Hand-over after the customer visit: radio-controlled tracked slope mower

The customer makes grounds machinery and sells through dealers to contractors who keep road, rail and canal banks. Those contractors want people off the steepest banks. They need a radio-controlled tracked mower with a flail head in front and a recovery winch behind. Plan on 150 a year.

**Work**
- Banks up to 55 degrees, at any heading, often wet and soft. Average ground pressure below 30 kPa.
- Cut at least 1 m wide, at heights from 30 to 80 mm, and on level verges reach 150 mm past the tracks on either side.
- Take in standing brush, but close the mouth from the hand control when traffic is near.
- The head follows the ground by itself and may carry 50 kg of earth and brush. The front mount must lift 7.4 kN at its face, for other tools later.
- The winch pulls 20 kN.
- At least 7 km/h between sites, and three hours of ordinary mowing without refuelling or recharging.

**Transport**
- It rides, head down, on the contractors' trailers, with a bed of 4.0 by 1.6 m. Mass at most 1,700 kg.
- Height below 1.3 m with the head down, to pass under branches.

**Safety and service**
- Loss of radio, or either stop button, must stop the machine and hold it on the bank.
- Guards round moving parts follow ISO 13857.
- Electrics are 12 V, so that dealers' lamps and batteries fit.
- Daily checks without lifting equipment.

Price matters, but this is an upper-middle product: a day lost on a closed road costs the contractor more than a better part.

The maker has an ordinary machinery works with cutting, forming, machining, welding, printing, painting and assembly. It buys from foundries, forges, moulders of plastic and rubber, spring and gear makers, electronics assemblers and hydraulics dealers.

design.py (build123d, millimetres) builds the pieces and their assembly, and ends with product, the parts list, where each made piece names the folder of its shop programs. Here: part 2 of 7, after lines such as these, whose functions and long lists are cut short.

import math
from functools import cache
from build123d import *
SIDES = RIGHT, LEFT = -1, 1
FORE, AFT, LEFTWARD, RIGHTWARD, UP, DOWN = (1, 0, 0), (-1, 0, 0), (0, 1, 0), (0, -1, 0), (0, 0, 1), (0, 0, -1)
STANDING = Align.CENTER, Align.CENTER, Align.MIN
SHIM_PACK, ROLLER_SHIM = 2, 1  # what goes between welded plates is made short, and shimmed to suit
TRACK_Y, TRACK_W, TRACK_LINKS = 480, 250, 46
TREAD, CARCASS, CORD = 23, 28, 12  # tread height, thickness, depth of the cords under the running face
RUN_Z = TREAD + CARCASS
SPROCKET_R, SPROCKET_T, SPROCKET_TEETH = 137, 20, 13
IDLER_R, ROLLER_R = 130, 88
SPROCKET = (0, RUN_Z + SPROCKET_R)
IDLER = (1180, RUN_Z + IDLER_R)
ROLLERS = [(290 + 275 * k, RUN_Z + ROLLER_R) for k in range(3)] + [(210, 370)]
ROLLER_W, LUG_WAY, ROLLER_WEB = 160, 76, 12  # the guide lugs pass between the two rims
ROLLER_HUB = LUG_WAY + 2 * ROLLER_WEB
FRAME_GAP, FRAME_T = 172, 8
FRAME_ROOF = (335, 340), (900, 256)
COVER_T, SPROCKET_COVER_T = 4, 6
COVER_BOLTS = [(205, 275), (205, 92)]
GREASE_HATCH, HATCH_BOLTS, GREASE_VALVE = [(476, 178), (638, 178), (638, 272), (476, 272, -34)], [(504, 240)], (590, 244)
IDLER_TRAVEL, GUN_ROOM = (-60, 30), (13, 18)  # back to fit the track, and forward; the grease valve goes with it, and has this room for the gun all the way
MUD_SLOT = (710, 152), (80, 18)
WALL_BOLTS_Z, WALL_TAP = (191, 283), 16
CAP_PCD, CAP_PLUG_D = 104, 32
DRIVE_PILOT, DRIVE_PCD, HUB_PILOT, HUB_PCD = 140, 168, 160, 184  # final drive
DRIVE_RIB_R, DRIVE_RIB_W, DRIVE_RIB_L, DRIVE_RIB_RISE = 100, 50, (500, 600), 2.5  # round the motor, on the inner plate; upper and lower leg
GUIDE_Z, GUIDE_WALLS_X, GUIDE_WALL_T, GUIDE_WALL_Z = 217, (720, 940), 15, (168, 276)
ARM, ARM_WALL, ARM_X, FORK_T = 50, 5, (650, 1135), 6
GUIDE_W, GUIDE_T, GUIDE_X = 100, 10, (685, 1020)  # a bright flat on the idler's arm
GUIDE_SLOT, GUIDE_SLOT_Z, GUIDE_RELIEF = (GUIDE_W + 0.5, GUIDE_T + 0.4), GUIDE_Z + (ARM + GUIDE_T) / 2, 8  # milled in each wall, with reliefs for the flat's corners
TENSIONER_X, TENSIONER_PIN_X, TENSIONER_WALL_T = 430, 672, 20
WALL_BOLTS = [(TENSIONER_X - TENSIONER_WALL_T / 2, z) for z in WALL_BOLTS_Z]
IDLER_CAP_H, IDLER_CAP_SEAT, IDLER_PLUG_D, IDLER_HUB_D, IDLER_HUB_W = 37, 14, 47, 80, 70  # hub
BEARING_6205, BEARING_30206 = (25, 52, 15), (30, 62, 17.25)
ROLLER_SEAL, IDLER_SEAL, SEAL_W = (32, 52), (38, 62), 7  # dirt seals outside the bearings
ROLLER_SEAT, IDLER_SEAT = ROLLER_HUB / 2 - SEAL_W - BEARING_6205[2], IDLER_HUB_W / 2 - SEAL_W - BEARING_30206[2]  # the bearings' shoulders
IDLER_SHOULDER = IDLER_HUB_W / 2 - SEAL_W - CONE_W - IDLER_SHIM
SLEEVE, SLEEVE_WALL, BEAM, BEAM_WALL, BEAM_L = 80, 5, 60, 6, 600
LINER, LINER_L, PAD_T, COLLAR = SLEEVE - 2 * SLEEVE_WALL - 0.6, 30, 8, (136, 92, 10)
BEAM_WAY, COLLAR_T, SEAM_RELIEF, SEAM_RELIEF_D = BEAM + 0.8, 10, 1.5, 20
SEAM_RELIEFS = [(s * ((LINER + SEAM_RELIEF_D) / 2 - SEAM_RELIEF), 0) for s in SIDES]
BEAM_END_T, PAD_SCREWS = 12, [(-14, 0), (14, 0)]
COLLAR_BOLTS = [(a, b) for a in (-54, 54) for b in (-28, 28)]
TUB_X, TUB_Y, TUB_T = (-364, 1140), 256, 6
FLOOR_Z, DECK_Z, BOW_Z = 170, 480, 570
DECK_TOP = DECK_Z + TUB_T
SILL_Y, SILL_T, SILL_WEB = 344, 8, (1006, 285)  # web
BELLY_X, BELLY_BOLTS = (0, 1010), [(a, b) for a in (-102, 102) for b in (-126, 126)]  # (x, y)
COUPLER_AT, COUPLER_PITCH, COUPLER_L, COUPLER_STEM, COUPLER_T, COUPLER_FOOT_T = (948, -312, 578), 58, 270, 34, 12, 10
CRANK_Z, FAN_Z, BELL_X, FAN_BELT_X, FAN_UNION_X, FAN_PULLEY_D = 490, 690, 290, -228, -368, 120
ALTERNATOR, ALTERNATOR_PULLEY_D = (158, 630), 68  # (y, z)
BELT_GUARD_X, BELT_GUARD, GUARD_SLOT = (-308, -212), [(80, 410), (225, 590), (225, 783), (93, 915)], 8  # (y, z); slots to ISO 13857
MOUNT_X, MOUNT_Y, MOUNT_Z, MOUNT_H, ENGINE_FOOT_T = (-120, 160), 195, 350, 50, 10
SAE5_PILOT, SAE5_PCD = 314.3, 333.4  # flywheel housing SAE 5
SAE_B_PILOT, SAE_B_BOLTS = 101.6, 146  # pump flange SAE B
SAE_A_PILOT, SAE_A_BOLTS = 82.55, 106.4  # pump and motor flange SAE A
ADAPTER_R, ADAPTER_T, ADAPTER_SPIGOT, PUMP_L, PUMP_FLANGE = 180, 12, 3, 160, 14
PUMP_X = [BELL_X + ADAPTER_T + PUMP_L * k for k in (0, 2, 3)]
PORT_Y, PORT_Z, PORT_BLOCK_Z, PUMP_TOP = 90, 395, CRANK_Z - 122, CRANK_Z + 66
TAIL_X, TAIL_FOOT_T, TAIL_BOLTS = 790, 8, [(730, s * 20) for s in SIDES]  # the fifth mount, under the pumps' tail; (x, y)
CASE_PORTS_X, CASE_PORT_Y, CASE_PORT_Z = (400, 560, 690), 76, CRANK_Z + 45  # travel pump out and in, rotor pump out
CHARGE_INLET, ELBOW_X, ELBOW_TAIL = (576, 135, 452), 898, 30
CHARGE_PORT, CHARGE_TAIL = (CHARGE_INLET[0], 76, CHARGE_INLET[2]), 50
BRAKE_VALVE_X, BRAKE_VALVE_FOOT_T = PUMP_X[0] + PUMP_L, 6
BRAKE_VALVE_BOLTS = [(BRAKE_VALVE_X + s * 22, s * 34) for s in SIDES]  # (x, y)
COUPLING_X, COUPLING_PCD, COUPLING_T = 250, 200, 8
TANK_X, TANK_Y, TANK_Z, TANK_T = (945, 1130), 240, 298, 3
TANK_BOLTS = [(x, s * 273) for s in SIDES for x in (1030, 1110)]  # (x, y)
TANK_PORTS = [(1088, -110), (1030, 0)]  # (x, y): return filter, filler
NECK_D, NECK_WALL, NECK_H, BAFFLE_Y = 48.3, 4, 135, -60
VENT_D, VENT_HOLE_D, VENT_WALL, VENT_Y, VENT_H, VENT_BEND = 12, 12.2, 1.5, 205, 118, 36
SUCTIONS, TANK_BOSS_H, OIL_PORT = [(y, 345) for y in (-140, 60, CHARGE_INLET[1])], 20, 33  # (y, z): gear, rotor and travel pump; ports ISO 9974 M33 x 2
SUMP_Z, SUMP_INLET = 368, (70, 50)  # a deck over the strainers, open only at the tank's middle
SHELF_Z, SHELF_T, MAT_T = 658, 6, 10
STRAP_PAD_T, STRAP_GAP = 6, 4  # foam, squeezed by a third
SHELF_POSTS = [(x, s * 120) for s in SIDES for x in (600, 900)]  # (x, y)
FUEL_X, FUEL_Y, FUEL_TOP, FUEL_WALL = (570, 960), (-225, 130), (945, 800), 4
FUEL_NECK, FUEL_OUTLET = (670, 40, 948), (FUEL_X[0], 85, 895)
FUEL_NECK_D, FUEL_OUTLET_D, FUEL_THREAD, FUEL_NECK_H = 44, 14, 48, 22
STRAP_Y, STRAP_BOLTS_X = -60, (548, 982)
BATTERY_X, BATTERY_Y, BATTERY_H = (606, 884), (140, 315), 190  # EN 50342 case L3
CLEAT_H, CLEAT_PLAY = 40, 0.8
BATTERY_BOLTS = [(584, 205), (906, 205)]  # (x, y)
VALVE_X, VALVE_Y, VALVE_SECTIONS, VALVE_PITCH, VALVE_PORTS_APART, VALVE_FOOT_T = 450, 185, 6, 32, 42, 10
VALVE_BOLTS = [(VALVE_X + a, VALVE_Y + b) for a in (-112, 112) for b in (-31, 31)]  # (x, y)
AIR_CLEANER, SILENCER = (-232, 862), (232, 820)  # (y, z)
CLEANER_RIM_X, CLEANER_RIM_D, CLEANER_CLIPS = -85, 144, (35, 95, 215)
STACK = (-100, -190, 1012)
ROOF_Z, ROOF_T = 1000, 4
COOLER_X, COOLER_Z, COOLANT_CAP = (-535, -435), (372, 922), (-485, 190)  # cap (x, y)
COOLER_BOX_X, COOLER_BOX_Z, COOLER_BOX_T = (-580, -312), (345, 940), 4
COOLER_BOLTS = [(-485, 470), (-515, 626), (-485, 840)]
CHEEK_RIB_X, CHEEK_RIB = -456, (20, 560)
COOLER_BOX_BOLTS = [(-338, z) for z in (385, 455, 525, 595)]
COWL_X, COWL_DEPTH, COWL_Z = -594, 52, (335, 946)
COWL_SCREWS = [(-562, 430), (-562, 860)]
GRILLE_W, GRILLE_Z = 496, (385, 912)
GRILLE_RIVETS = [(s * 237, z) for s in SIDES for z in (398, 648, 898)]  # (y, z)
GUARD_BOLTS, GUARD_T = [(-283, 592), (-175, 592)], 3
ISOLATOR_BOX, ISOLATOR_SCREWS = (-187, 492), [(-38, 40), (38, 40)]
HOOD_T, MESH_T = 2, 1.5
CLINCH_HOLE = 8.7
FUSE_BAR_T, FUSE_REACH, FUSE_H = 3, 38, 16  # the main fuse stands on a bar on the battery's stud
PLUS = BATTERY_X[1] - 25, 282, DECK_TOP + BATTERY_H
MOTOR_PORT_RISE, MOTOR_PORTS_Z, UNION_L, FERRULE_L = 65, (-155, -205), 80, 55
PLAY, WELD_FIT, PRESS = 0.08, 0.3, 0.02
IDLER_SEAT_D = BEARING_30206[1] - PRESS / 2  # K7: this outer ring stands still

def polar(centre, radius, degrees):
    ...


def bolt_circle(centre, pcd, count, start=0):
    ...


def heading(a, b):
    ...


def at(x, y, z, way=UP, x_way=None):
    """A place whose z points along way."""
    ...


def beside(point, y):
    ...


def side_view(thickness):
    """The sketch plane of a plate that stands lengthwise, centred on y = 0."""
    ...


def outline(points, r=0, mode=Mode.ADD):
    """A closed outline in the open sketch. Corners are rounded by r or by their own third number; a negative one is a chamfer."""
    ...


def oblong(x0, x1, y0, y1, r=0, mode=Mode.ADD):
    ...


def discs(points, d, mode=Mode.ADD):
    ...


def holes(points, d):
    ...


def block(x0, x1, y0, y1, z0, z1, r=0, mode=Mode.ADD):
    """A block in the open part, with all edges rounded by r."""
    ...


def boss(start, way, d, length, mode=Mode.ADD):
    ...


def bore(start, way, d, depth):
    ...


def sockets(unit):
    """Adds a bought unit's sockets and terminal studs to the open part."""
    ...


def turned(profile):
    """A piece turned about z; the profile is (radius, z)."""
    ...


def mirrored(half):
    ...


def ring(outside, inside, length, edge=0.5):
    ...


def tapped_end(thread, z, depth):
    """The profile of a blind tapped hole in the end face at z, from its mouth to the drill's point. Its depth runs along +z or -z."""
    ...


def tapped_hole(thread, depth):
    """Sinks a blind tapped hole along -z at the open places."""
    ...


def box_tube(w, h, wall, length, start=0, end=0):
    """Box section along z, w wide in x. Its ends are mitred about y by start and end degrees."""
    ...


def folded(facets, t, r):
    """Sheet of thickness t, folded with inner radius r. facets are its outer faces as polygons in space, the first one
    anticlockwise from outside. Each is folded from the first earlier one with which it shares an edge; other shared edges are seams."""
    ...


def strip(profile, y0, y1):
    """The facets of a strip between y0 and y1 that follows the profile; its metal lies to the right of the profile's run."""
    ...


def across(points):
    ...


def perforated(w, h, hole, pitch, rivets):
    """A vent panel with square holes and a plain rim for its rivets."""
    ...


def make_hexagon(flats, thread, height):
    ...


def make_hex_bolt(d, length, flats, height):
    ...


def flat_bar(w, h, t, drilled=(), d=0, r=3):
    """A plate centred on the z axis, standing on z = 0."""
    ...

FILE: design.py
def make_coupler():
    """A flat-face coupler pair on a bulkhead stem, with the hose's ferrule; z runs forward from the bracket."""
    ferrule = COUPLER_L - FERRULE_L
    with BuildPart() as coupler:
        add(turned([(0, -COUPLER_STEM), (15, -COUPLER_STEM, -1), (15, 30), (20, 30, -2), (20, 80), (23, 80, -2), (23, 135, -2), (19, 135), (19, 192, -2), (14, 192), (14, ferrule),
                    (19, ferrule, -2), (19, COUPLER_L), (0, COUPLER_L)]))
        with Locations((0, 0, 0), (0, 0, 34), (0, 0, 174)):
            add(make_hexagon(41, 20, 14))
    return coupler.part


def make_tank_cleat():
    return flat_bar(120, 2 * (TANK_BOLTS[-1][1] - TUB_Y), SILL_T, [(-40, 0), (40, 0)], 8)


def post(length, thread):
    return turned([(0, 0), (10, 0, -1), (10, length, -0.5), *tapped_end(thread, length, -22)])


def make_shelf_post():
    return post(SHELF_Z - DECK_TOP, 8)


def make_belly_cover():
    return flat_bar(236, 284, COVER_T, BELLY_BOLTS + [(0, 0)], 7, 16)


# ---------------------------------------------------------------- Track units

DRIVE_BOLTS, HUB_SCREWS = bolt_circle((0, 0), DRIVE_PCD, 8, 22.5), bolt_circle((0, 0), HUB_PCD, 9)
HUB_SEAT = FRAME_GAP / 2 - SPROCKET_T / 2


def wrap(wheels):
    """The wheels that a belt wraps, anticlockwise: centre, radius, and the angles at which it meets and leaves them."""
    leave = [(heading(a, b) - math.degrees(math.acos((ra - rb) / math.dist(a, b)))) % 360 for (a, ra), (b, rb) in zip(wheels, wheels[1:] + wheels[:1])]
    return [(centre, r, out - (out - meet) % 360, out) for (centre, r), meet, out in zip(wheels, leave[-1:] + leave[:-1], leave)]


def track_course():
    return wrap([(IDLER, IDLER_R), (ROLLERS[-1], ROLLER_R), (SPROCKET, SPROCKET_R)])


def track_loop(depth):
    course = track_course()
    edges = []
    for (centre, r, meet, out), (following, next_r, _, _) in zip(course, course[1:] + course[:1]):
        edges.append(Edge.make_three_point_arc(*(polar(centre, r + depth, angle) for angle in (meet, (meet + out) / 2, out))))
        edges.append(Edge.make_line(polar(centre, r + depth, out), polar(following, next_r + depth, out)))
    return Face(Wire(edges))


def track_links(phase):
    """A place on the running face for each link, z outward, counted from under the sprocket."""
    course, stretches = track_course(), []
    for (last, last_r, _, _), (centre, r, meet, out) in zip(course[-1:] + course[:-1], course):
        a, b = polar(last, last_r, meet), polar(centre, r, meet)
        stretches += [(math.dist(a, b), a, b, 0, meet, meet), (math.radians(out - meet) * (r + CORD), centre, centre, r, meet, out)]
    places = []
    for k in range(TRACK_LINKS):
        run = (k + phase) * sum(stretch[0] for stretch in stretches) / TRACK_LINKS
        for length, a, b, r, meet, out in stretches:
            if 0 <= run < length:
                angle = meet + (out - meet) * run / length
                x, z = polar([p + (q - p) * run / length for p, q in zip(a, b)], r, angle)
                places.append(Location((x, 0, z), (0, 90 - angle, 0)))
            run -= length
    return places


def make_track():
    """Rubber track 250 x 72 x 46 with staggered tread bars, two rows of guide lugs, and pockets for the sprocket's teeth."""
    with BuildPart() as bar:
        with BuildSketch(side_view(TRACK_W / 2 - 6)):
            outline([(-21, CARCASS - 4), (21, CARCASS - 4), (12, RUN_Z), (-12, RUN_Z)])
        extrude(amount=TRACK_W / 2 - 6)
    with BuildPart() as lug:
        with BuildSketch(side_view(20)):
            outline([(-16, 3), (-8, -26), (8, -26), (16, 3)])
        extrude(amount=20)
    with BuildPart() as track:
        with BuildSketch(side_view(TRACK_W)):
            add(track_loop(CARCASS))
            add(track_loop(0), mode=Mode.SUBTRACT)
        extrude(amount=TRACK_W)
        with Locations(*[link * Pos(0, s * (TRACK_W / 4 + 2), 0) for s, phase in zip(SIDES, (0, 0.5)) for link in track_links(phase)]):
            add(bar.part)
        with Locations(*[link * Pos(0, s * 24, 0) for s in SIDES for link in track_links(0.5)]):
            add(lug.part)
        with Locations(*track_links(0)):
            Box(42, SPROCKET_T + 6, 36, mode=Mode.SUBTRACT)
        split(bisect_by=Plane.XY)  # the ground flattens the bars that come round to it
    return track.part


def make_inner_track_plate():
    with BuildPart() as plate:
        with BuildSketch(side_view(FRAME_T)):
            outline([(-108, 80, 100), (905, 80), (960, 135), (960, 300), (320, 345), (245, 402), (180, 402), (-108, 255, 100)], 20)
            holes([SPROCKET], DRIVE_PILOT + 0.3)
            with Locations(SPROCKET):
                holes(DRIVE_BOLTS, 13)
            holes(ROLLERS, 16.5)
        extrude(amount=FRAME_T)
    return plate.part


def make_drive_rib():
    """Stands on the inner plate, round the motor and on past the tensioner's wall. It bears the moment of the track's pull, which acts 90 mm outboard of the plate."""
    top, inner, outer = 90 + DRIVE_RIB_RISE, DRIVE_RIB_R, DRIVE_RIB_R + FRAME_T
    with BuildPart() as rib:
        with BuildSketch(side_view(DRIVE_RIB_W)):
            with BuildLine():
                for r in (inner, outer):
                    CenterArc((0, 0), r, top, 270 - top)
                for root, way, leg in zip((top, 270), (DRIVE_RIB_RISE, 0), DRIVE_RIB_L):
                    a, b = polar((0, 0), inner, root), polar((0, 0), outer, root)
                    Polyline(a, polar(a, leg, way), polar(b, leg, way), b)
            make_face()
        extrude(amount=DRIVE_RIB_W)
    return rib.part


def make_outer_track_plate():
    (x, z), (back, forward), (along, up) = GREASE_VALVE, IDLER_TRAVEL, GUN_ROOM
    with BuildPart() as plate:
        with BuildSketch(side_view(FRAME_T)):
            outline([(186, 72), (900, 72, 30), (960, 135, 30), (960, 258, 25), (328, 356), (305, 328), (240, 328), (232, 394, 20), (186, 394, 20)], 6)
            holes(ROLLERS, 16.5)
            holes(COVER_BOLTS + HATCH_BOLTS, 8)
            holes(WALL_BOLTS, 9)
            oblong(x + back - along, x + forward + along, z - up, z + up, 12, Mode.SUBTRACT)
            with Locations(MUD_SLOT[0]):
                SlotOverall(*MUD_SLOT[1], mode=Mode.SUBTRACT)
        extrude(amount=FRAME_T)
    return plate.part


def make_frame_roof():
    return flat_bar(math.dist(*FRAME_ROOF), FRAME_GAP, TUB_T)


def guide_wall_blank():
    (bottom, top), y, window = GUIDE_WALL_Z, FRAME_GAP / 2, ARM / 2 + 3
    with BuildPart() as wall:
        with BuildSketch(Plane.YZ):
            outline([(-y, bottom), (y, bottom), (y, top, -18), (-y, top, -18)], 3)
            oblong(-window, window, GUIDE_Z - window, GUIDE_SLOT_Z + 3, 5, Mode.SUBTRACT)
        extrude(amount=GUIDE_WALL_T)
    return wall.part


def make_guide_wall():
    """The idler's arm passes clear through its window, and both edges of the guide run in its slot, bare and greased. The two walls are welded in on a gauge bar."""
    w, h = GUIDE_SLOT
    with BuildPart() as wall:
        add(guide_wall_blank())
        with BuildSketch(Plane.YZ), Locations((0, GUIDE_SLOT_Z)):
            Rectangle(w, h)
            with GridLocations(w - GUIDE_RELIEF, 0, 2, 1):
                SlotCenterToCenter(h, GUIDE_RELIEF, rotation=90)
        extrude(amount=GUIDE_WALL_T, mode=Mode.SUBTRACT)
    return wall.part


def tensioner_wall_blank():
    with BuildPart() as wall:
        with BuildSketch(Plane.YZ):
            oblong(-FRAME_GAP / 2, FRAME_GAP / 2, GUIDE_Z - 65, WALL_BOLTS_Z[1] + 17, 3)
            holes([(0, GUIDE_Z)], 17.5)
        extrude(amount=TENSIONER_WALL_T / 2, both=True)
    return wall.part


def make_tensioner_wall():
    """Two bolts in its +y edge draw the outer plate onto it for welding, and stay."""
    with BuildPart() as wall:
        add(tensioner_wall_blank())
        with Locations(*[at(0, FRAME_GAP / 2, z, LEFTWARD) for z in WALL_BOLTS_Z]):
            tapped_hole(8, WALL_TAP)
    return wall.part


def make_idler_guide():
    """Bright flat EN 10278 h11, welded along the arm's two upper corners. It keeps the idler from rolling over, and in line with the rollers."""
    with BuildPart() as guide:
        Box(GUIDE_T, GUIDE_W, GUIDE_X[1] - GUIDE_X[0], align=STANDING)
    return guide.part


def make_slide_beam():
    return box_tube(BEAM, BEAM, BEAM_WALL, BEAM_L)


def make_beam_end():
    return flat_bar(BEAM - 4, BEAM - 4, BEAM_END_T, PAD_SCREWS, 8, 10)


def make_tail_pad():
    """A cap over the beam's tail; its walls are the liner between beam and sleeve."""
    with BuildPart() as pad:
        add(flat_bar(LINER, LINER, PAD_T, PAD_SCREWS, 9, 6))
        with BuildSketch():
            RectangleRounded(LINER, LINER, 6)
            RectangleRounded(BEAM_WAY, BEAM_WAY, 2 * BEAM_WALL, mode=Mode.SUBTRACT)
        extrude(amount=-BEAM_END_T - LINER_L)
        for x, y in SEAM_RELIEFS:
            bore((x, y, PAD_T), DOWN, SEAM_RELIEF_D, PAD_T + BEAM_END_T + LINER_L)
    return pad.part


def make_slide_collar():
    """Its spigot lines the sleeve's mouth and bears the beam; the flange only keeps it there."""
    with BuildPart() as collar:
        with BuildSketch():
            RectangleRounded(*COLLAR)
            holes(COLLAR_BOLTS, 7)
        extrude(amount=COLLAR_T)
        with BuildSketch():
            RectangleRounded(LINER, LINER, 6)
        extrude(amount=-LINER_L)
        with BuildSketch():
            RectangleRounded(BEAM_WAY, BEAM_WAY, 2 * BEAM_WALL)
        extrude(amount=LINER_L, both=True, mode=Mode.SUBTRACT)
        for x, y in SEAM_RELIEFS:
            bore((x, y, 0), DOWN, SEAM_RELIEF_D, LINER_L)
    return collar.part


def make_sprocket_cover():
    with BuildPart() as cover:
        with BuildSketch(side_view(SPROCKET_COVER_T)):
            outline([(-122, 70, 116), (224, 70), (224, 326), (20, 326, 60), (-122, 266, 110)], 6)
            holes(COVER_BOLTS, 9)
            holes([SPROCKET], 80)
            holes(bolt_circle(SPROCKET, CAP_PCD, 6), 6)
        extrude(amount=SPROCKET_COVER_T)
    return cover.part


def make_oil_cap():
    """Gives access to the final drive's oil plugs."""
    with BuildPart() as cap:
        with BuildSketch():
            Circle(CAP_PCD / 2 + 11)
            holes(bolt_circle((0, 0), CAP_PCD, 6), 6.6)
            holes([(0, 0)], CAP_PLUG_D)
        extrude(amount=COVER_T)
    return cap.part


def make_cap_plug():
    r = CAP_PLUG_D / 2
    return turned([(0, -3), (r - 1, -3), (r + 0.8, 0), (r, 0), (r, COVER_T), (r + 4, COVER_T), (r + 4, COVER_T + 3, 2), (0, COVER_T + 3)])


def make_grease_hatch():
    """Comes off with its bolt."""
    with BuildPart() as hatch:
        with BuildSketch(side_view(HOOD_T)):
            outline(GREASE_HATCH, 6)
            holes(HATCH_BOLTS, 9)
        extrude(amount=HOOD_T)
    return hatch.part


def make_final_drive():
    """Motor, brake and mounting flange. z runs outward from the flange's seat."""
    with BuildPart() as drive:
        with BuildSketch(Plane.XZ):
            outline([(0, -96), (58, -96, 8), (58, -50), (66, -50, 3), (66, -12), (DRIVE_PILOT / 2, -12, -1), (DRIVE_PILOT / 2, 0), (97, 0), (97, 20, -2), (45, 20), (45, 110), (0, 110)])
        revolve(axis=Axis.Z)
        block(20, 56, -38, 38, -94, -52, 3)  # port block
        for x, y in DRIVE_BOLTS:
            bore((x, y, 0), UP, 12, 20)
    return drive.part


def make_final_drive_hub():
    with BuildPart() as hub:
        with BuildSketch(Plane.XZ):
            outline([(45.05, 20.1), (84, 20.1), (84, HUB_SEAT - 16), (103, HUB_SEAT - 16, -1), (103, HUB_SEAT, -1), (HUB_PILOT / 2, HUB_SEAT), (HUB_PILOT / 2, 158, -6), (0, 158), (0, 110.1), (45.05, 110.1)])
        revolve(axis=Axis.Z)
        for x, y in HUB_SCREWS:
            bore((x, y, HUB_SEAT), DOWN, 10, 16)
        for x in (-26, 26):
            bore((x, 0, 158), DOWN, 14, 3)  # oil plugs
    return hub.part


def make_sprocket():
    """A tooth stands at +x."""
    step = 360 / SPROCKET_TEETH
    tooth = [(-7, 0), (-3.2, 14), (3.2, 14), (7, 0)]
    with BuildPart() as sprocket:
        with BuildSketch(Plane.XY.offset(-SPROCKET_T / 2)):
            Circle(SPROCKET_R)
            for k in range(SPROCKET_TEETH):
                outline([(*polar((0, 0), SPROCKET_R - 1 + rise, k * step + angle), 4 if rise else 0) for angle, rise in tooth])
            holes([(0, 0)], HUB_PILOT + 0.4)
            holes(HUB_SCREWS, 10.5)
        extrude(amount=SPROCKET_T)
    return sprocket.part


def dish(r, pad):
    """The cast face of a wheel of radius r, from the machined pad round its bore out to its rim."""
    return [(pad, ROLLER_HUB / 2), (pad + 3, ROLLER_HUB / 2 - 2), (r - 12, ROLLER_HUB / 2 - 2, 5), (r - 8, ROLLER_W / 2)]


ROLLER_CORE, ROLLER_PAD, ROLLER_WAIST = 22, 35, [(ROLLER_R, LUG_WAY / 2 + 1), (33, LUG_WAY / 2 - 1, 5)]
IDLER_BORE, IDLER_NOSE, IDLER_PAD = BEARING_30206[0] / 2, IDLER_SEAL[0] / 2, 50


def make_track_roller():
    seat, r = ROLLER_SEAT, (BEARING_6205[1] - PRESS) / 2
    return turned(mirrored([(ROLLER_CORE, seat), (r, seat), (r, ROLLER_HUB / 2, -0.8), *dish(ROLLER_R, ROLLER_PAD), (ROLLER_R, ROLLER_W / 2, -2), *ROLLER_WAIST]))


def tapped_axle(d, length, shoulder_d, shoulder_l):
    """An axle with a shoulder between its bearings and an M16 hole in each end."""
    half = [(shoulder_d / 2, shoulder_l / 2), (d / 2, shoulder_l / 2), (d / 2, length / 2, -0.8), *tapped_end(16, length / 2, -36)]
    return turned(mirrored(half))


def make_roller_axle():
    return tapped_axle(BEARING_6205[0], FRAME_GAP - 2 * ROLLER_SHIM - 1, 31, 2 * ROLLER_SEAT)


def make_roller_spacer():
    return ring(ROLLER_SEAL[0], BEARING_6205[0] + 0.2, (FRAME_GAP - ROLLER_HUB) / 2 + SEAL_W - ROLLER_SHIM)


def make_idler_arm():
    with BuildPart() as arm:
        add(box_tube(ARM, ARM, ARM_WALL, ARM_X[1] - ARM_X[0]))
        bore((-ARM / 2, 0, TENSIONER_PIN_X - ARM_X[0]), FORE, 13, ARM)
    return arm.part


def make_idler_fork():
    with BuildPart() as fork:
        with BuildSketch(side_view(FORK_T)):
            outline([(1085, GUIDE_Z - 20), (1150, IDLER[1] - 52, 30), (IDLER[0] + 52, IDLER[1] - 52, 48), (IDLER[0] + 52, GUIDE_Z + 20, 48), (1085, GUIDE_Z + 20)], 4)
            holes([IDLER], IDLER_HUB_D + WELD_FIT)
        extrude(amount=FORK_T)
    return fork.part


def make_idler_hub(spare=0):
    """spare is left in the seats until the hub has been welded in."""
    r = IDLER_SEAT_D / 2 - spare
    return turned(mirrored([(27, IDLER_SEAT), (r, IDLER_SEAT), (r, IDLER_HUB_W / 2, -0.8 - spare), (IDLER_HUB_D / 2, IDLER_HUB_W / 2, -1)]))


def make_idler_axle():
    return tapped_axle(BEARING_30206[0], ROLLER_HUB + 6, 37, 2 * IDLER_SHOULDER)


def make_idler_wheel():
    """One of the two dished halves of an idler; z runs outward from the track's middle."""
    return turned([(IDLER_BORE, ROLLER_HUB / 2, -0.5), *dish(IDLER_R, IDLER_PAD), (IDLER_R, ROLLER_W / 2, -2), (IDLER_R, LUG_WAY / 2, -3),
                   (IDLER_NOSE, LUG_WAY / 2), (IDLER_NOSE, IDLER_HUB_W / 2 - SEAL_W, -0.8), (IDLER_BORE, IDLER_HUB_W / 2 - SEAL_W, -0.5)])


def make_idler_cap():
    """Its bolt lies sunk in it, under a plug."""
    r = IDLER_PLUG_D / 2
    return turned([(8.5, 4), (15.2, 4), (15.2, 0), (48, 0), (48, 6), (33, IDLER_CAP_SEAT), (33, IDLER_CAP_H, -2), (r, IDLER_CAP_H, -0.8), (r, IDLER_CAP_SEAT), (8.5, IDLER_CAP_SEAT)])


def make_idler_plug():
    r = IDLER_PLUG_D / 2
    return turned([(r, 0, -0.4), (r, SEAL_W), (0, SEAL_W), (0, SEAL_W - 2), (r - 2, SEAL_W - 2), (r - 2, 0)])


def make_tensioner():
    """Grease cylinder and nitrogen recoil spring; z runs forward from its foot. Its preload is more than twice the drive's peak pull of 9.2 kN."""
    nose = ARM_X[0] - TENSIONER_X
    with BuildPart() as tensioner:
        with BuildSketch(Plane.XZ):
            outline([(8, 0), (30, 0), (30, 64), (34, 64, -1), (34, nose - 34, -2), (25, nose - 34), (25, nose - 16), (32, nose - 16), (32, nose), (19.5, nose), (19.5, nose + 40, -2), (0, nose + 40),
                 (0, 34), (8, 34)])
        revolve(axis=Axis.Z)
        bore((-ARM / 2, 0, TENSIONER_PIN_X - TENSIONER_X), FORE, 12, ARM)
        boss((GREASE_VALVE[1] - GUIDE_Z, -44, GREASE_VALVE[0] - TENSIONER_X), (0, 1, 0), 10, 88)  # grease valves
    return tensioner.part


# ---------------------------------------------------------------- Engine, pumps and tanks

ENGINE_FEET = [(x, s * MOUNT_Y) for s in SIDES for x in MOUNT_X]
CLEANER_BOLTS = [(x, -140, 775) for x in (-30, 90)]
SILENCER_BOLTS = [(x, 150, 730) for x in (-5, 65)]
MANIFOLD_FLANGE = 8
BELL_BOLTS, COUPLING_BOLTS = bolt_circle((0, 0), SAE5_PCD, 8, 22.5), bolt_circle((0, 0), COUPLING_PCD, 6)
SAE_A_HOLES, SAE_B_HOLES = bolt_circle((0, 0), SAE_A_BOLTS, 2), bolt_circle((0, 0), SAE_B_BOLTS, 2)


def make_engine():
    """Three-cylinder diesel, flywheel forward, drawn where it stands."""
    foot_z = MOUNT_Z + MOUNT_H
    with BuildPart() as engine:
        block(-190, 190, -118, 118, 290, 420, 18)  # deep sump
        block(-200, 200, -135, 135, 405, 590, 14)  # crankcase
        block(-190, 190, -100, 100, 570, 810, 10)  # block and head
        block(-180, 180, -72, 72, 795, 890, 22)  # rocker cover
        boss((-120, 0, 885), UP, 48, 22)
        block(-212, -185, -120, 120, 425, 745)  # gear case and water pump
        boss((195, 0, CRANK_Z), FORE, 356, BELL_X - 195)
        bore((BELL_X, 0, CRANK_Z), AFT, SAE5_PILOT, 80)
        block(-150, 150, -140, -90, 745, 800)  # inlet manifold
        block(-130, 30, -190, -95, 590, 690, 10)  # injection pump
        boss((110, -95, 640), (0, -1, 0), 80, 120)  # oil filter
        boss((50, -125, 540), (0, -0.5, 0.866), 10, 140)  # dipstick's tube
        boss((50, -190, 652.6), (0, -0.5, 0.866), 16, 30)  # and its grip
        block(-150, 150, 90, 150, 700, 760)  # exhaust manifold
        boss((20, 172, 560), FORE, 84, 180)  # starter
        boss((70, 172, 620), FORE, 48, 128)
        boss((-195, *ALTERNATOR), FORE, 126, 140)
        bore((-195, *ALTERNATOR), FORE, 17.1, 60)
        for x in (-110, 0, 110):
            boss((x, -86, 805), UP, 18, 45)  # injectors
        for x, y in ENGINE_FEET:
            block(x - 35, x + 35, y / 2, y * 1.16, foot_z, foot_z + ENGINE_FOOT_T)
            bore((x, y, foot_z), UP, 14, ENGINE_FOOT_T)
        for y, z in BELL_BOLTS:
            bore((BELL_X, y, CRANK_Z + z), AFT, 10, 20)
        for point in CLEANER_BOLTS + SILENCER_BOLTS:
            bore(point, (0, -point[1], 0), 8, 18)
        bore((-212, 0, CRANK_Z), FORE, 50.1, 430)
        bore((-212, 0, FAN_Z), FORE, 25.1, 50)
        sockets("Engine")
    return engine.part


def v_groove(pitch_d, z):
    """The profile of an SPA groove, in rising z."""
    top = pitch_d / 2 + 2.8
    return [(top, z - 6.35), (top - 13, z - 2.4), (top - 13, z + 2.4), (top, z + 6.35)]


def make_crankshaft():
    """With its pulley and flywheel; z is the product's x."""
    with BuildPart() as crank:
        with BuildSketch(Plane.XZ):
            outline([(0, -240), (62.8, -240), *v_groove(FAN_PULLEY_D, FAN_BELT_X), (62.8, -212.1), (25, -212.1), (25, 210.1), (140, 210.1), (140, COUPLING_X), (0, COUPLING_X)])
        revolve(axis=Axis.Z)
        for x, y in COUPLING_BOLTS:
            bore((x, y, COUPLING_X), DOWN, 8, 16)
    return crank.part


def make_fan():
    """Fan and pulley on the water pump's shaft; z is the product's x. Oil through the union on its nose turns the blades over, to blow the grille clean."""
    with BuildPart() as fan:
        with BuildSketch(Plane.XZ):
            outline([(0, -378), (11, -378), (11, -350), (60, -350, 15), (60, -285), (25, -275), (25, -240), (62.8, -240), *v_groove(FAN_PULLEY_D, FAN_BELT_X), (62.8, -212.1), (12.5, -212.1),
                 (12.5, -164), (0, -164)])
        revolve(axis=Axis.Z)
        with Locations(*[Rot(0, 0, 360 * k / 7) * Pos(122, 0, -318) * Rot(32, 0, 0) for k in range(7)]):
            Box(150, 76, 4)
    return fan.part


def make_alternator_pulley():
    """With its shaft; z is the product's x."""
    rim = ALTERNATOR_PULLEY_D / 2 + 2.8
    return turned([(0, -238), (rim, -238), *v_groove(ALTERNATOR_PULLEY_D, FAN_BELT_X), (rim, -218), (14, -218), (14, -195.1), (8.5, -195.1), (8.5, -137), (0, -137)])


def make_belt_guard():
    """The engine's finger guard: it shuts in belt and fan, and laps over the cooler's shroud."""
    (rear, front), rim, pitch = BELT_GUARD_X, BELT_GUARD + [(-y, z) for y, z in BELT_GUARD[::-1]], GUARD_SLOT + 4
    with BuildPart() as guard:
        with BuildSketch(Plane.YZ.offset(rear)):
            outline(rim)
        extrude(amount=front - rear)
        offset(amount=-MESH_T, openings=guard.faces().sort_by(Axis.X)[0], kind=Kind.INTERSECTION)
        with BuildSketch(Plane.YZ.offset(front)):
            outline(rim)
            offset(amount=-14, kind=Kind.INTERSECTION)
            with Locations((0, FAN_Z + 48)), GridLocations(0, pitch, 1, 27):
                Rectangle(2 * TUB_Y, GUARD_SLOT, mode=Mode.INTERSECT)
            oblong(-120, 120, 0, FAN_Z + 78, mode=Mode.SUBTRACT)
            oblong(0, TUB_Y, ALTERNATOR[1] - 54, ALTERNATOR[1] + 66, mode=Mode.SUBTRACT)
            oblong(-5, 5, 0, ROOF_Z, mode=Mode.SUBTRACT)
            discs([(0, CRANK_Z), (0, FAN_Z)], FAN_PULLEY_D + 14)
            discs([ALTERNATOR], 36)
        extrude(amount=-MESH_T, mode=Mode.SUBTRACT)
        for a, b in zip(rim, rim[1:]):
            wall = Plane(((rear + front) / 2, (a[0] + b[0]) / 2, (a[1] + b[1]) / 2), FORE, (0, b[1] - a[1], a[0] - b[0]))
            with Locations(wall), GridLocations(0, pitch, 1, int(math.dist(a, b) // pitch) - 1):
                Box(front - rear - 24, GUARD_SLOT, 4 * MESH_T, mode=Mode.SUBTRACT)
    return guard.part


def make_v_belt(*pulleys):
    """An XPA belt round pulleys, anticlockwise, each a centre and a pitch diameter."""
    course = wrap([(centre, d / 2 + 2.8) for centre, d in pulleys])
    section = lambda centre, top, angle: Face(Wire.make_polygon([(*polar(centre, top - depth, angle), z) for depth, z in ((0, -6.35), (0, 6.35), (10, 3.3), (10, -3.3))]))
    with BuildPart() as belt:
        for (centre, top, meet, out), (following, next_top, _, _) in zip(course, course[1:] + course[:1]):
            revolve(section(centre, top, meet), Axis((*centre, 0), UP), out - meet)
            span = Vector(polar(following, next_top, out)) - Vector(polar(centre, top, out))
            extrude(section(centre, top, out), amount=span.length, dir=span.normalized())
    return belt.part


def make_mount_plate():
    return turned([(0, 3), (37, 3), (37, 0), (6, 0), (6, -28, -1), (0, -28)])


def make_mount_rubber():
    return turned([(0, 3), (37.5, 3), (37.5, MOUNT_H - 3), (0, MOUNT_H - 3)])


def spline(d):
    """The 13 teeth of an SAE B shaft."""
    return [polar((0, 0), d / 2 - 1.6 * (k % 2), 180 * k / 13) for k in range(26)]


def make_coupling():
    with BuildPart() as coupling:
        with BuildSketch(Plane.XZ):
            outline([(0, 0), (112, 0), (112, COUPLING_T), (80, COUPLING_T), (40, 22), (28, 22), (28, 34), (0, 34)])
        revolve(axis=Axis.Z)
        with BuildSketch():
            outline(spline(22.3))
            discs(COUPLING_BOLTS, 9)
        extrude(amount=34, mode=Mode.SUBTRACT)
    return coupling.part


def pump_plate_blank(pump_holes=12):
    with BuildPart() as blank:
        with BuildSketch(Plane.YZ.offset(-ADAPTER_SPIGOT)):
            Circle(ADAPTER_R)
            holes([(0, 0)], SAE_B_PILOT - 3)
            holes(BELL_BOLTS, 11)
            holes(SAE_B_HOLES, pump_holes)
        extrude(amount=ADAPTER_SPIGOT + ADAPTER_T)
    return blank.part


def make_pump_plate():
    """Its spigot fits the SAE 5 flywheel housing, its bore the SAE B pump."""
    with BuildPart() as plate:
        add(pump_plate_blank())
        with BuildSketch(Plane.YZ):
            Circle(ADAPTER_R + 1)
            holes([(0, 0)], SAE5_PILOT - PLAY)
        extrude(amount=-ADAPTER_SPIGOT, mode=Mode.SUBTRACT)
        bore((-ADAPTER_SPIGOT, 0, 0), FORE, SAE_B_PILOT + PLAY, ADAPTER_SPIGOT + ADAPTER_T)
    return plate.part


def two_bolt_flange(x, pilot, bolts, thickness, hole):
    with BuildSketch(Plane.YZ.offset(x)) as flange:
        Circle(pilot / 2 + 9)
        SlotCenterToCenter(bolts, 30)
        holes(bolt_circle((0, 0), bolts, 2), hole)
    extrude(flange.sketch, amount=thickness)


def piston_pump(sections, pilot, bolts, thread):
    """Swash-plate pump along x from its SAE B flange, ports below, coils on top, and a through-drive pad behind."""
    length = sections * PUMP_L
    with BuildPart() as pump:
        two_bolt_flange(0, SAE_B_PILOT, SAE_B_BOLTS, PUMP_FLANGE, 13.5)
        boss((0, 0, 0), AFT, SAE_B_PILOT, 9)
        block(10, length - 15, -56, 56, -70, 66, 12)
        for k in range(sections):
            x = (k + 0.5) * PUMP_L
            block(x - 42, x + 42, -36, 36, 60, 104)  # servo valve
            block(x - 16, x + 16, 10, 30, 100, 130)
            boss((x, -84, 84), (0, 1, 0), 34, 168)  # its two coils
            block(x - 50, x + 50, -PORT_Y, PORT_Y, -122, -62)  # port block
        two_bolt_flange(length - 20, pilot, bolts, 20, thread)
        bore((length, 0, 0), AFT, pilot + 0.1, 10)
        if sections > 1:
            bore((-9, 0, 0), FORE, 25.1, 160)
            bore((30, 0, 0), FORE, 70.1, 80.2)
    return pump.part


def pump_in_place(name, x, pump, case_port_x):
    """Adds the pump to the open part, with its sockets and the elbow on its case."""
    with Locations((x, 0, CRANK_Z)):
        add(pump)
    sockets(name)
    boss((case_port_x, 50, CASE_PORT_Z), LEFTWARD, 24, CASE_PORT_Y - 38)

def make_travel_pump():
    with BuildPart() as pump:
        pump_in_place("Travel pump", PUMP_X[0], piston_pump(2, SAE_B_PILOT, SAE_B_BOLTS, 12), CASE_PORTS_X[1])
        boss(CHARGE_PORT, RIGHTWARD, 44, 30)  # inlet of its charge pump
        bore(CHARGE_PORT, RIGHTWARD, OIL_PORT, 20)
        for bolt in BRAKE_VALVE_BOLTS:
            bore((*bolt, PUMP_TOP), DOWN, 6, 14)
    return pump.part


def make_charge_elbow():
    """Swivels on its stud; the hose tail points along +x."""
    knee = CHARGE_INLET[1] - CHARGE_PORT[1]
    with BuildPart() as elbow:
        add(make_hex_bolt(OIL_PORT, 16, 41, 12))
        boss((0, 0, 0), UP, 32, knee + 16)
        boss((0, 0, knee), FORE, 26, CHARGE_TAIL)
    return elbow.part


def make_brake_valve():
    """Flanged onto the travel pump's charge gallery. Without current it vents the track brakes into the pump's case; its second valve reverses the fan."""
    x = BRAKE_VALVE_X
    with BuildPart() as valve:
        block(x - 32, x + 32, -43, 43, PUMP_TOP, PUMP_TOP + BRAKE_VALVE_FOOT_T)
        block(x - 32, x + 32, -23, 23, PUMP_TOP, PUMP_TOP + 36)
        block(x - 30, x + 30, -16, 16, PUMP_TOP + 30, PUMP_TOP + 80, 5)  # two coils
        for bolt in BRAKE_VALVE_BOLTS:
            bore((*bolt, PUMP_TOP), UP, 6.6, BRAKE_VALVE_FOOT_T)
        sockets("Brake valve")
    return valve.part


def make_pump_shaft():
    with BuildPart() as shaft:
        with BuildSketch(Plane.YZ.offset(-48)):
            outline(spline(22.2))
        extrude(amount=34)
        boss((-14, 0, 0), FORE, 25, 160)
        boss((30.1, 0, 0), FORE, 70, 80)
    return shaft.part


def make_rotor_pump():
    with BuildPart() as pump:
        pump_in_place("Rotor pump", PUMP_X[1], piston_pump(1, SAE_A_PILOT, SAE_A_BOLTS, 10), CASE_PORTS_X[2])
        for bolt in TAIL_BOLTS:
            bore((*bolt, PORT_BLOCK_Z), UP, 10, 20)
    return pump.part


def make_gear_pump():
    with BuildPart() as pump:
        two_bolt_flange(0, SAE_A_PILOT, SAE_A_BOLTS, PUMP_FLANGE, 11)
        boss((0, 0, 0), AFT, SAE_A_PILOT, 6)
        block(10, 92, -40, 40, -68, 42, 12)
        boss((90, 0, 0), FORE, 32, ELBOW_X - PUMP_X[2] - 74)  # suction elbow on its rear port
        boss((ELBOW_X - PUMP_X[2], 0, 0), DOWN, 26, ELBOW_TAIL)
    return pump.part


def make_valve_block():
    """Six sections with two coils each and their work ports downward through the deck. Pump and tank lines enter the front end plate, above the deck."""
    with BuildPart() as valve:
        with Locations((VALVE_X, -VALVE_Y, DECK_TOP)):
            Box(248, 84, VALVE_FOOT_T, align=STANDING)
            Box(VALVE_SECTIONS * VALVE_PITCH, 80, 86, align=STANDING)
            Box(208, 30, 80, align=STANDING)
            with GridLocations(VALVE_PITCH, VALVE_PORTS_APART, VALVE_SECTIONS, 2):
                Cylinder(14.5, 138, align=STANDING)
        boss((VALVE_X + VALVE_PITCH / 2, 38 - VALVE_Y, DECK_TOP + 45), LEFTWARD, 29, 42)  # coil of the lift's float valve
        for x, y in VALVE_BOLTS:
            bore((x, -y, DECK_TOP), UP, 7, VALVE_FOOT_T)
        sockets("Valve block")
    return valve.part


def make_air_cleaner():
    y, z = AIR_CLEANER
    with BuildPart() as cleaner:
        boss((-120, y, z), FORE, 136, 300)
        fillet(cleaner.edges(), 14)
        for x in (CLEANER_RIM_X, -40, 120):
            boss((x, y, z), FORE, CLEANER_RIM_D, 16)  # lid seam and bands
        block(-45, 105, -140 - MANIFOLD_FLANGE, -140, 760, 850)
        block(-5, 65, y, -141, 800, 850, 8)  # outlet to the manifold
        boss(STACK, DOWN, 48, STACK[2] - z)
        for point in CLEANER_BOLTS:
            bore(point, (0, -1, 0), 9, MANIFOLD_FLANGE)
    return cleaner.part


def make_cleaner_clip():
    """An over-centre clip of the air cleaner's lid. x runs along the cleaner from the lid's rim, z outward from the rim."""
    with BuildPart() as clip:
        with BuildSketch(side_view(14)):
            outline([(-38, 8), (-30, 0), (16, 0, 0), (16, -4), (19, -4), (19, 4), (-28, 4), (-36, 10)], 0.8)
        extrude(amount=14)
    return clip.part


def make_pre_cleaner():
    return turned([(24, -22), (28, -22), (28, 0), (68, 8), (68, 36), (72, 36), (72, 44), (50, 58, 30), (8, 60), (8, 68), (0, 68), (0, 0), (24, 0)])


def make_silencer():
    y, z = SILENCER
    with BuildPart() as silencer:
        boss((-140, y, z), FORE, 132, 330)
        fillet(silencer.edges(), 16)
        block(-20, 80, 150, 150 + MANIFOLD_FLANGE, 705, 755)
        block(10, 50, 152, y, 710, 775, 12)
        boss((-95, y - 15, z), UP, 44, 222)  # tail pipe
        bore((-95, y - 15, z + 222), DOWN, 40, 150)
        for point in SILENCER_BOLTS:
            bore(point, (0, 1, 0), 9, MANIFOLD_FLANGE)
    return silencer.part


def make_oil_tank_shell():
    """Lies across the machine: its x is the product's y."""
    half = (TANK_X[1] - TANK_X[0]) / 2 - TANK_T
    with BuildPart() as shell:
        add(folded(strip([(TANK_Y, BOW_Z), (TANK_Y, TANK_Z), (-TANK_Y, TANK_Z), (-TANK_Y, BOW_Z)], -half, half), TANK_T, 4))
        bore((0, 0, TANK_Z), UP, OIL_PORT + 2, TANK_T)
    return shell.part


def oil_tank_wall(ports):
    with BuildPart() as wall:
        with BuildSketch(Plane.YZ):
            outline([(-TANK_Y, TANK_Z, 7), (TANK_Y, TANK_Z, 7), (TANK_Y, BOW_Z), (-TANK_Y, BOW_Z)])
            if ports:
                holes(ports, OIL_PORT + 2)
        extrude(amount=TANK_T)
    return wall.part


def make_oil_tank_front():
    return oil_tank_wall([])


def make_oil_tank_back():
    return oil_tank_wall(SUCTIONS)


def make_oil_tank_lid():
    with BuildPart() as lid:
        with BuildSketch():
            half = [(TANK_X[0] - 5, TANK_Y + 6), (1000, TANK_Y + 6), (1012, 289), (TANK_X[1] + 6, 289)]
            outline(half + [(x, -y) for x, y in half[::-1]], 5)
            holes(TANK_BOLTS, 10)
            holes(TANK_PORTS, OIL_PORT + 2)
            holes([(TANK_PORTS[1][0], s * VENT_Y) for s in SIDES], VENT_D - 2 * VENT_WALL)
        extrude(amount=COVER_T)
    return lid.part


def make_tank_boss():
    return turned([(OIL_PORT / 2, 0), (25, 0), (25, TANK_BOSS_H, -1), (OIL_PORT / 2, TANK_BOSS_H)])


def make_sump_deck():
    """Welded in oil-tight, it makes a sump round the three strainers. Its one opening stays under the oil on 55 degrees at any heading, so the sump stays full, uphill end and all."""
    with BuildPart() as deck:
        with BuildSketch():
            Rectangle(TANK_X[1] - TANK_X[0] - 2 * TANK_T, 2 * (TANK_Y - TANK_T))
            RectangleRounded(*SUMP_INLET, 20, mode=Mode.SUBTRACT)
        extrude(amount=TANK_T)
    return deck.part


def make_tank_baffle():
    with BuildPart() as baffle:
        with BuildSketch(side_view(TANK_T)):
            oblong(TANK_X[0] + TANK_T, TANK_X[1] - TANK_T, SUMP_Z + TANK_T, BOW_Z - 30, -45)
        extrude(amount=TANK_T)
    return baffle.part


def make_filler_neck():
    """Holds the breather over the tank's middle: with 17 l cold and 19.5 l hot, it stays above the oil on 55 degrees."""
    with BuildPart() as neck:
        boss((0, 0, 0), UP, NECK_D, NECK_H)
        bore((0, 0, 0), UP, NECK_D - 2 * NECK_WALL, NECK_H)
        bore((0, -NECK_D / 2, VENT_H), LEFTWARD, VENT_HOLE_D, NECK_D)
    return neck.part


VENT_REACH = VENT_Y - 18


def make_vent_pipe():
    """Leads the air from one end of the tank to the top of the neck; on a bank the uphill one breathes."""
    with BuildPart() as pipe:
        with BuildLine(Plane.XZ):
            FilletPolyline((0, 0), (0, VENT_H), (VENT_REACH, VENT_H), radius=VENT_BEND)
        with BuildSketch():
            Circle(VENT_D / 2)
            Circle(VENT_D / 2 - VENT_WALL, mode=Mode.SUBTRACT)
        sweep()
    return pipe.part


def make_drain_plug():
    with BuildPart() as plug:
        add(make_hex_bolt(OIL_PORT, 16, 27, 14))
        boss((0, 0, 0), UP, 40, 4)
    return plug.part


def make_return_filter():
    return turned([(0, -200), (14, -200), (14, -16), (OIL_PORT / 2, -16, -1), (OIL_PORT / 2, 0), (38, 0, 3), (38, 40), (47, 40), (47, 150, 12), (0, 150)])


def make_filler_cap():
    return turned([(0, -260), (2.5, -260), (2.5, -16), (OIL_PORT / 2, -16, -1), (OIL_PORT / 2, 0), (22, 0), (22, 14), (36, 14, 3), (36, 52, 10), (0, 52)])


def make_suction_strainer():
    return turned([(0, -130), (14.5, -130, 3), (14.5, -17), (OIL_PORT / 2, -16), (OIL_PORT / 2, 0), (22, 0), (22, 10, -1), (15, 10), (15, 30), (0, 30)])


def make_elbow_strainer():
    """Its hose tail swivels, and points along +y."""
    knee = TANK_X[0] - TANK_BOSS_H - ELBOW_X
    with BuildPart() as strainer:
        add(make_suction_strainer())
        boss((0, 0, 10), UP, 32, knee + 6)
        boss((0, 0, knee), LEFTWARD, 26, ELBOW_TAIL)
    return strainer.part


def make_tank_shelf():
    with BuildPart() as shelf:
        with BuildSketch():
            oblong(STRAP_BOLTS_X[0] - 14, STRAP_BOLTS_X[1] + 14, FUEL_Y[0] - 14, FUEL_Y[1] + 8, 12)
            holes([(x, STRAP_Y) for x in STRAP_BOLTS_X], 6)
            for x in (630, 770):
                oblong(x, x + 100, -170, 80, 25, Mode.SUBTRACT)
        extrude(amount=SHELF_T)
        for x, y in SHELF_POSTS:
            bore((x, y, 0), UP, 9, SHELF_T)
    return shelf.part


FUEL_Z = SHELF_Z + SHELF_T + MAT_T
FUEL_PROFILE = [(FUEL_X[0], FUEL_Z), (FUEL_X[0], FUEL_TOP[0]), (FUEL_X[1], FUEL_TOP[1]), (FUEL_X[1], FUEL_Z)]


def make_tank_mat():
    with BuildPart() as mat:
        with BuildSketch():
            oblong(FUEL_X[0] + 5, FUEL_X[1] - 5, FUEL_Y[0] + 5, 100, 12)
            holes(SHELF_POSTS[:2], 24)
        extrude(amount=MAT_T)
    return mat.part


def fuel_tank_form(inset=0):
    """The tank's outside, or with the wall as inset the room in it."""
    x, y, top = FUEL_NECK
    with BuildPart() as form:
        with BuildSketch(Plane.XZ.offset(inset - FUEL_Y[1])):
            outline(FUEL_PROFILE)
            if inset:
                offset(amount=-inset)
        extrude(amount=FUEL_Y[1] - FUEL_Y[0] - 2 * inset)
        fillet(form.edges(), 20 - inset)
        boss((x, y, top - inset), DOWN, 64 - 2 * inset, 100)
        fillet(form.edges(Select.NEW), 6 + inset)
        fillet(form.edges().group_by(Axis.Z)[-1], 7 - inset)
    return form.part


def make_fuel_tank():
    with BuildPart() as tank:
        add(fuel_tank_form())
        add(fuel_tank_form(FUEL_WALL), mode=Mode.SUBTRACT)
        bore(FUEL_NECK, DOWN, FUEL_NECK_D, 2 * FUEL_WALL)
        bore(FUEL_OUTLET, FORE, FUEL_OUTLET_D, 2 * FUEL_WALL)
    return tank.part


def make_fuel_outlet():
    """A union for feed and return, spin-welded high on the tank's wall; a weighted hose inside follows the fuel."""
    pilot = FUEL_OUTLET_D / 2 - 0.1
    return turned([(0, -12), (pilot, -12, -1), (pilot, 0), (17, 0), (17, 4), (12, 4), (12, 28, 3), (0, 28)])


def make_fuel_neck():
    """A threaded neck, spin-welded onto the tank."""
    pilot, r = FUEL_NECK_D / 2 - 0.1, FUEL_THREAD / 2
    return turned([(19, -FUEL_WALL), (pilot, -FUEL_WALL, -1), (pilot, 0), (28, 0), (28, 4), (r, 4), (r, FUEL_NECK_H, -1), (19, FUEL_NECK_H)])


def make_fuel_cap():
    """Its gasket seats on the neck's rim, at z = 0."""
    return turned([(0, 0), (FUEL_THREAD / 2, 0), (FUEL_THREAD / 2, -14), (36, -14, 2), (36, 8, 6), (0, 8)])


def make_strap_pad():
    return flat_bar(180, 40, STRAP_PAD_T, r=5)


def make_tank_strap():
    foot, rise = SHELF_Z + SHELF_T + HOOD_T, (HOOD_T + STRAP_GAP) / math.cos(math.radians(heading(*FUEL_PROFILE[1:3])))
    slope = (FUEL_TOP[0] - FUEL_TOP[1]) / (FUEL_X[1] - FUEL_X[0]) * HOOD_T
    rear, front = FUEL_X[0] - HOOD_T, FUEL_X[1] + HOOD_T
    course = [(STRAP_BOLTS_X[0] - 13, foot), (rear, foot), (rear, FUEL_TOP[0] + rise + slope), (front, FUEL_TOP[1] + rise - slope), (front, foot), (STRAP_BOLTS_X[1] + 13, foot)]
    with BuildPart() as strap:
        add(folded(strip(course, -25, 25), HOOD_T, 3))
        for x in STRAP_BOLTS_X:
            bore((x, 0, foot), DOWN, 7, HOOD_T)
    return strap.part


def make_battery():
    with BuildPart() as battery:
        block(*BATTERY_X, *BATTERY_Y, DECK_TOP, DECK_TOP + BATTERY_H, 4)
        block(*BATTERY_X, 245, BATTERY_Y[1], DECK_TOP + BATTERY_H - 14, DECK_TOP + BATTERY_H, mode=Mode.SUBTRACT)
        sockets("Battery")
    return battery.part


def make_main_fuse():
    """A cube fuse on its insulated holder, drawn where it stands."""
    x, y, z = PLUS
    with BuildPart() as fuse:
        with BuildSketch(Plane.XY.offset(z)):
            oblong(x - 10, x + 10, y - FUSE_REACH, y + 10, 4)
            holes([(x, y)], 8.4)
        extrude(amount=FUSE_BAR_T)
        block(x - 12, x + 12, y - FUSE_REACH - 12, y - FUSE_REACH + 12, z, z + FUSE_H, 2)
        sockets("Main fuse")
    return fuse.part


def make_cleat():
    return flat_bar(120, CLEAT_H, TUB_T)


def make_battery_strap():
    (first, _), (last, _) = BATTERY_BOLTS
    rear, front, top = BATTERY_X[0] - HOOD_T, BATTERY_X[1] + HOOD_T, BATTERY_H + STRAP_GAP + HOOD_T
    with BuildPart() as strap:
        add(folded(strip([(first - 12, HOOD_T), (rear, HOOD_T), (rear, top), (front, top), (front, HOOD_T), (last + 12, HOOD_T)], -20, 20), HOOD_T, 3))
        for x in (first, last):
            bore((x, 0, 0), UP, 7, HOOD_T)
    return strap.part


# ---------------------------------------------------------------- Cooler and rear cowl


def make_cooler():
    """Water and oil cores side by side, with the fan's shroud."""
    rear, front = COOLER_X
    with BuildPart() as cooler:
        block(rear, front, -TUB_Y, TUB_Y, *COOLER_Z, 5)
        for y in range(-228, 229, 24):
            block(rear, rear + 6, y - 8, y + 8, COOLER_Z[0] + 50, COOLER_Z[1] - 50, mode=Mode.SUBTRACT)
        block(front - 5, front + 45, -244, 244, 450, COOLER_Z[1] - 2, 4)
        boss((front, 0, FAN_Z), FORE, 428, 135)
        bore((front, 0, FAN_Z), FORE, 420, 135)
        bore((FAN_UNION_X, 0, FAN_Z), RIGHTWARD, 14, 220)  # for the fan's hose
        boss((*COOLANT_CAP, COOLER_Z[1]), UP, 42, 24)  # filler neck and pressure cap
        boss((*COOLANT_CAP, COOLER_Z[1] + 22), UP, 58, 12)
        for s in SIDES:
            for x, z in COOLER_BOLTS:
                bore((x, s * TUB_Y, z), (0, -s, 0), 8, 16)
    return cooler.part


def make_cooler_cheek():
    (rear, front), bottom, top = COOLER_BOX_X, COOLER_BOX_Z[0], COOLER_BOX_Z[1] - COOLER_BOX_T
    with BuildPart() as cheek:
        with BuildSketch(side_view(COOLER_BOX_T)):
            outline([(rear, top), (rear, bottom, -45), (front, bottom, 6), (front, top)])
            holes(COOLER_BOLTS, 9)
            holes(COOLER_BOX_BOLTS, 7)
            holes(COWL_SCREWS, CLINCH_HOLE)
        extrude(amount=COOLER_BOX_T)
    return cheek.part


def make_cheek_rib():
    return flat_bar(*CHEEK_RIB, COOLER_BOX_T)


def make_cooler_lid():
    """Lies half on each cheek, which leaves an open corner for the weld."""
    y = TUB_Y + COOLER_BOX_T / 2
    with BuildPart() as lid:
        with BuildSketch(Plane.XY.offset(COOLER_BOX_Z[1] - COOLER_BOX_T)):
            oblong(*COOLER_BOX_X, -y, y)
            holes([COOLANT_CAP], 66)
        extrude(amount=COOLER_BOX_T)
    return lid.part


def make_rear_cowl():
    y, front, (bottom, top) = TUB_Y + COOLER_BOX_T + HOOD_T, COWL_X + COWL_DEPTH, COWL_Z
    low, high = bottom + 40, top - 22
    face = [(COWL_X, y, low), (COWL_X, -y, low), (COWL_X, -y, high), (COWL_X, y, high)]
    cheek = [(COWL_X, y, low), (COWL_X, y, high), (COWL_X + 12, y, top), (front, y, top), (front, y, bottom + 50), (front + 20, y, bottom), (COWL_X + 40, y, bottom)]
    brow, _ = crown = strip([(COWL_X, high), (COWL_X + 12, top), (front, top)], -y, y)
    chin = strip([(COWL_X, low), (COWL_X + 40, bottom)], -y, y)
    with BuildPart() as cowl:
        add(folded([face, *crown, *chin, cheek, across(cheek)], HOOD_T, 2))
        with BuildSketch(Plane.YZ.offset(COWL_X)):
            oblong(-GRILLE_W / 2 + 20, GRILLE_W / 2 - 20, GRILLE_Z[0] + 10, GRILLE_Z[1] - 10, 14)
            discs(GRILLE_RIVETS, 4.2)
        extrude(amount=HOOD_T, mode=Mode.SUBTRACT)
        with BuildSketch(side_view(600)):
            discs(COWL_SCREWS, 7)
        extrude(amount=600, mode=Mode.SUBTRACT)
    return cowl.part


GRILLE_PANEL = GRILLE_W, GRILLE_Z[1] - GRILLE_Z[0], 9, 15, [(y + GRILLE_W / 2, z - GRILLE_Z[0]) for y, z in GRILLE_RIVETS]


def make_rear_grille():
    return perforated(*GRILLE_PANEL)


def make_fan_guard():
    with BuildPart() as guard:
        with BuildSketch(side_view(GUARD_T)):
            outline([(-308, 574), (-145, 574), (-145, 845), (-245, 925), (-308, 925)], 8)
            for k in range(9):
                z = 640 + 31 * k
                oblong(-294, min(-160, -168 - (z - 830) * 1.25), z - 9, z + 9, 6, Mode.SUBTRACT)
            for x, top in ((-250, 905), (-205, 842)):
                oblong(x - 3, x + 3, 625, top)
            holes(GUARD_BOLTS, 7)
        extrude(amount=GUARD_T)
    return guard.part


def make_isolator_cover():
    """Keeps brush off the battery isolator; its lever swings a quarter turn, from below out to the front."""
    with BuildPart() as cover:
        with BuildSketch():
            RectangleRounded(124, 150, 22)
        extrude(amount=34)
        fillet(cover.edges().group_by(Axis.Z)[-1], 9)
        offset(amount=-3, openings=cover.faces().sort_by(Axis.Z)[0])
        block(-70, 70, -80, -30, 0, 29, mode=Mode.SUBTRACT)
        block(0, 70, -80, 20, 0, 29, mode=Mode.SUBTRACT)
        for x, y in ISOLATOR_SCREWS:
            boss((x, y, 0), UP, 22, 33)
            bore((x, y, COVER_T), UP, 17, 30)
            bore((x, y, 0), UP, 6.6, COVER_T)
    return cover.part


def make_isolator():
    """Its neck passes the right wall from inside."""
    seat = beside(ISOLATOR_BOX, TUB_T - TUB_Y)
    with BuildPart() as switch:
        boss(seat, LEFTWARD, 56, 34)
        boss(seat, RIGHTWARD, 22, 20)
        bore(seat, RIGHTWARD, 12.1, 20)
        sockets("Isolator")
    return switch.part
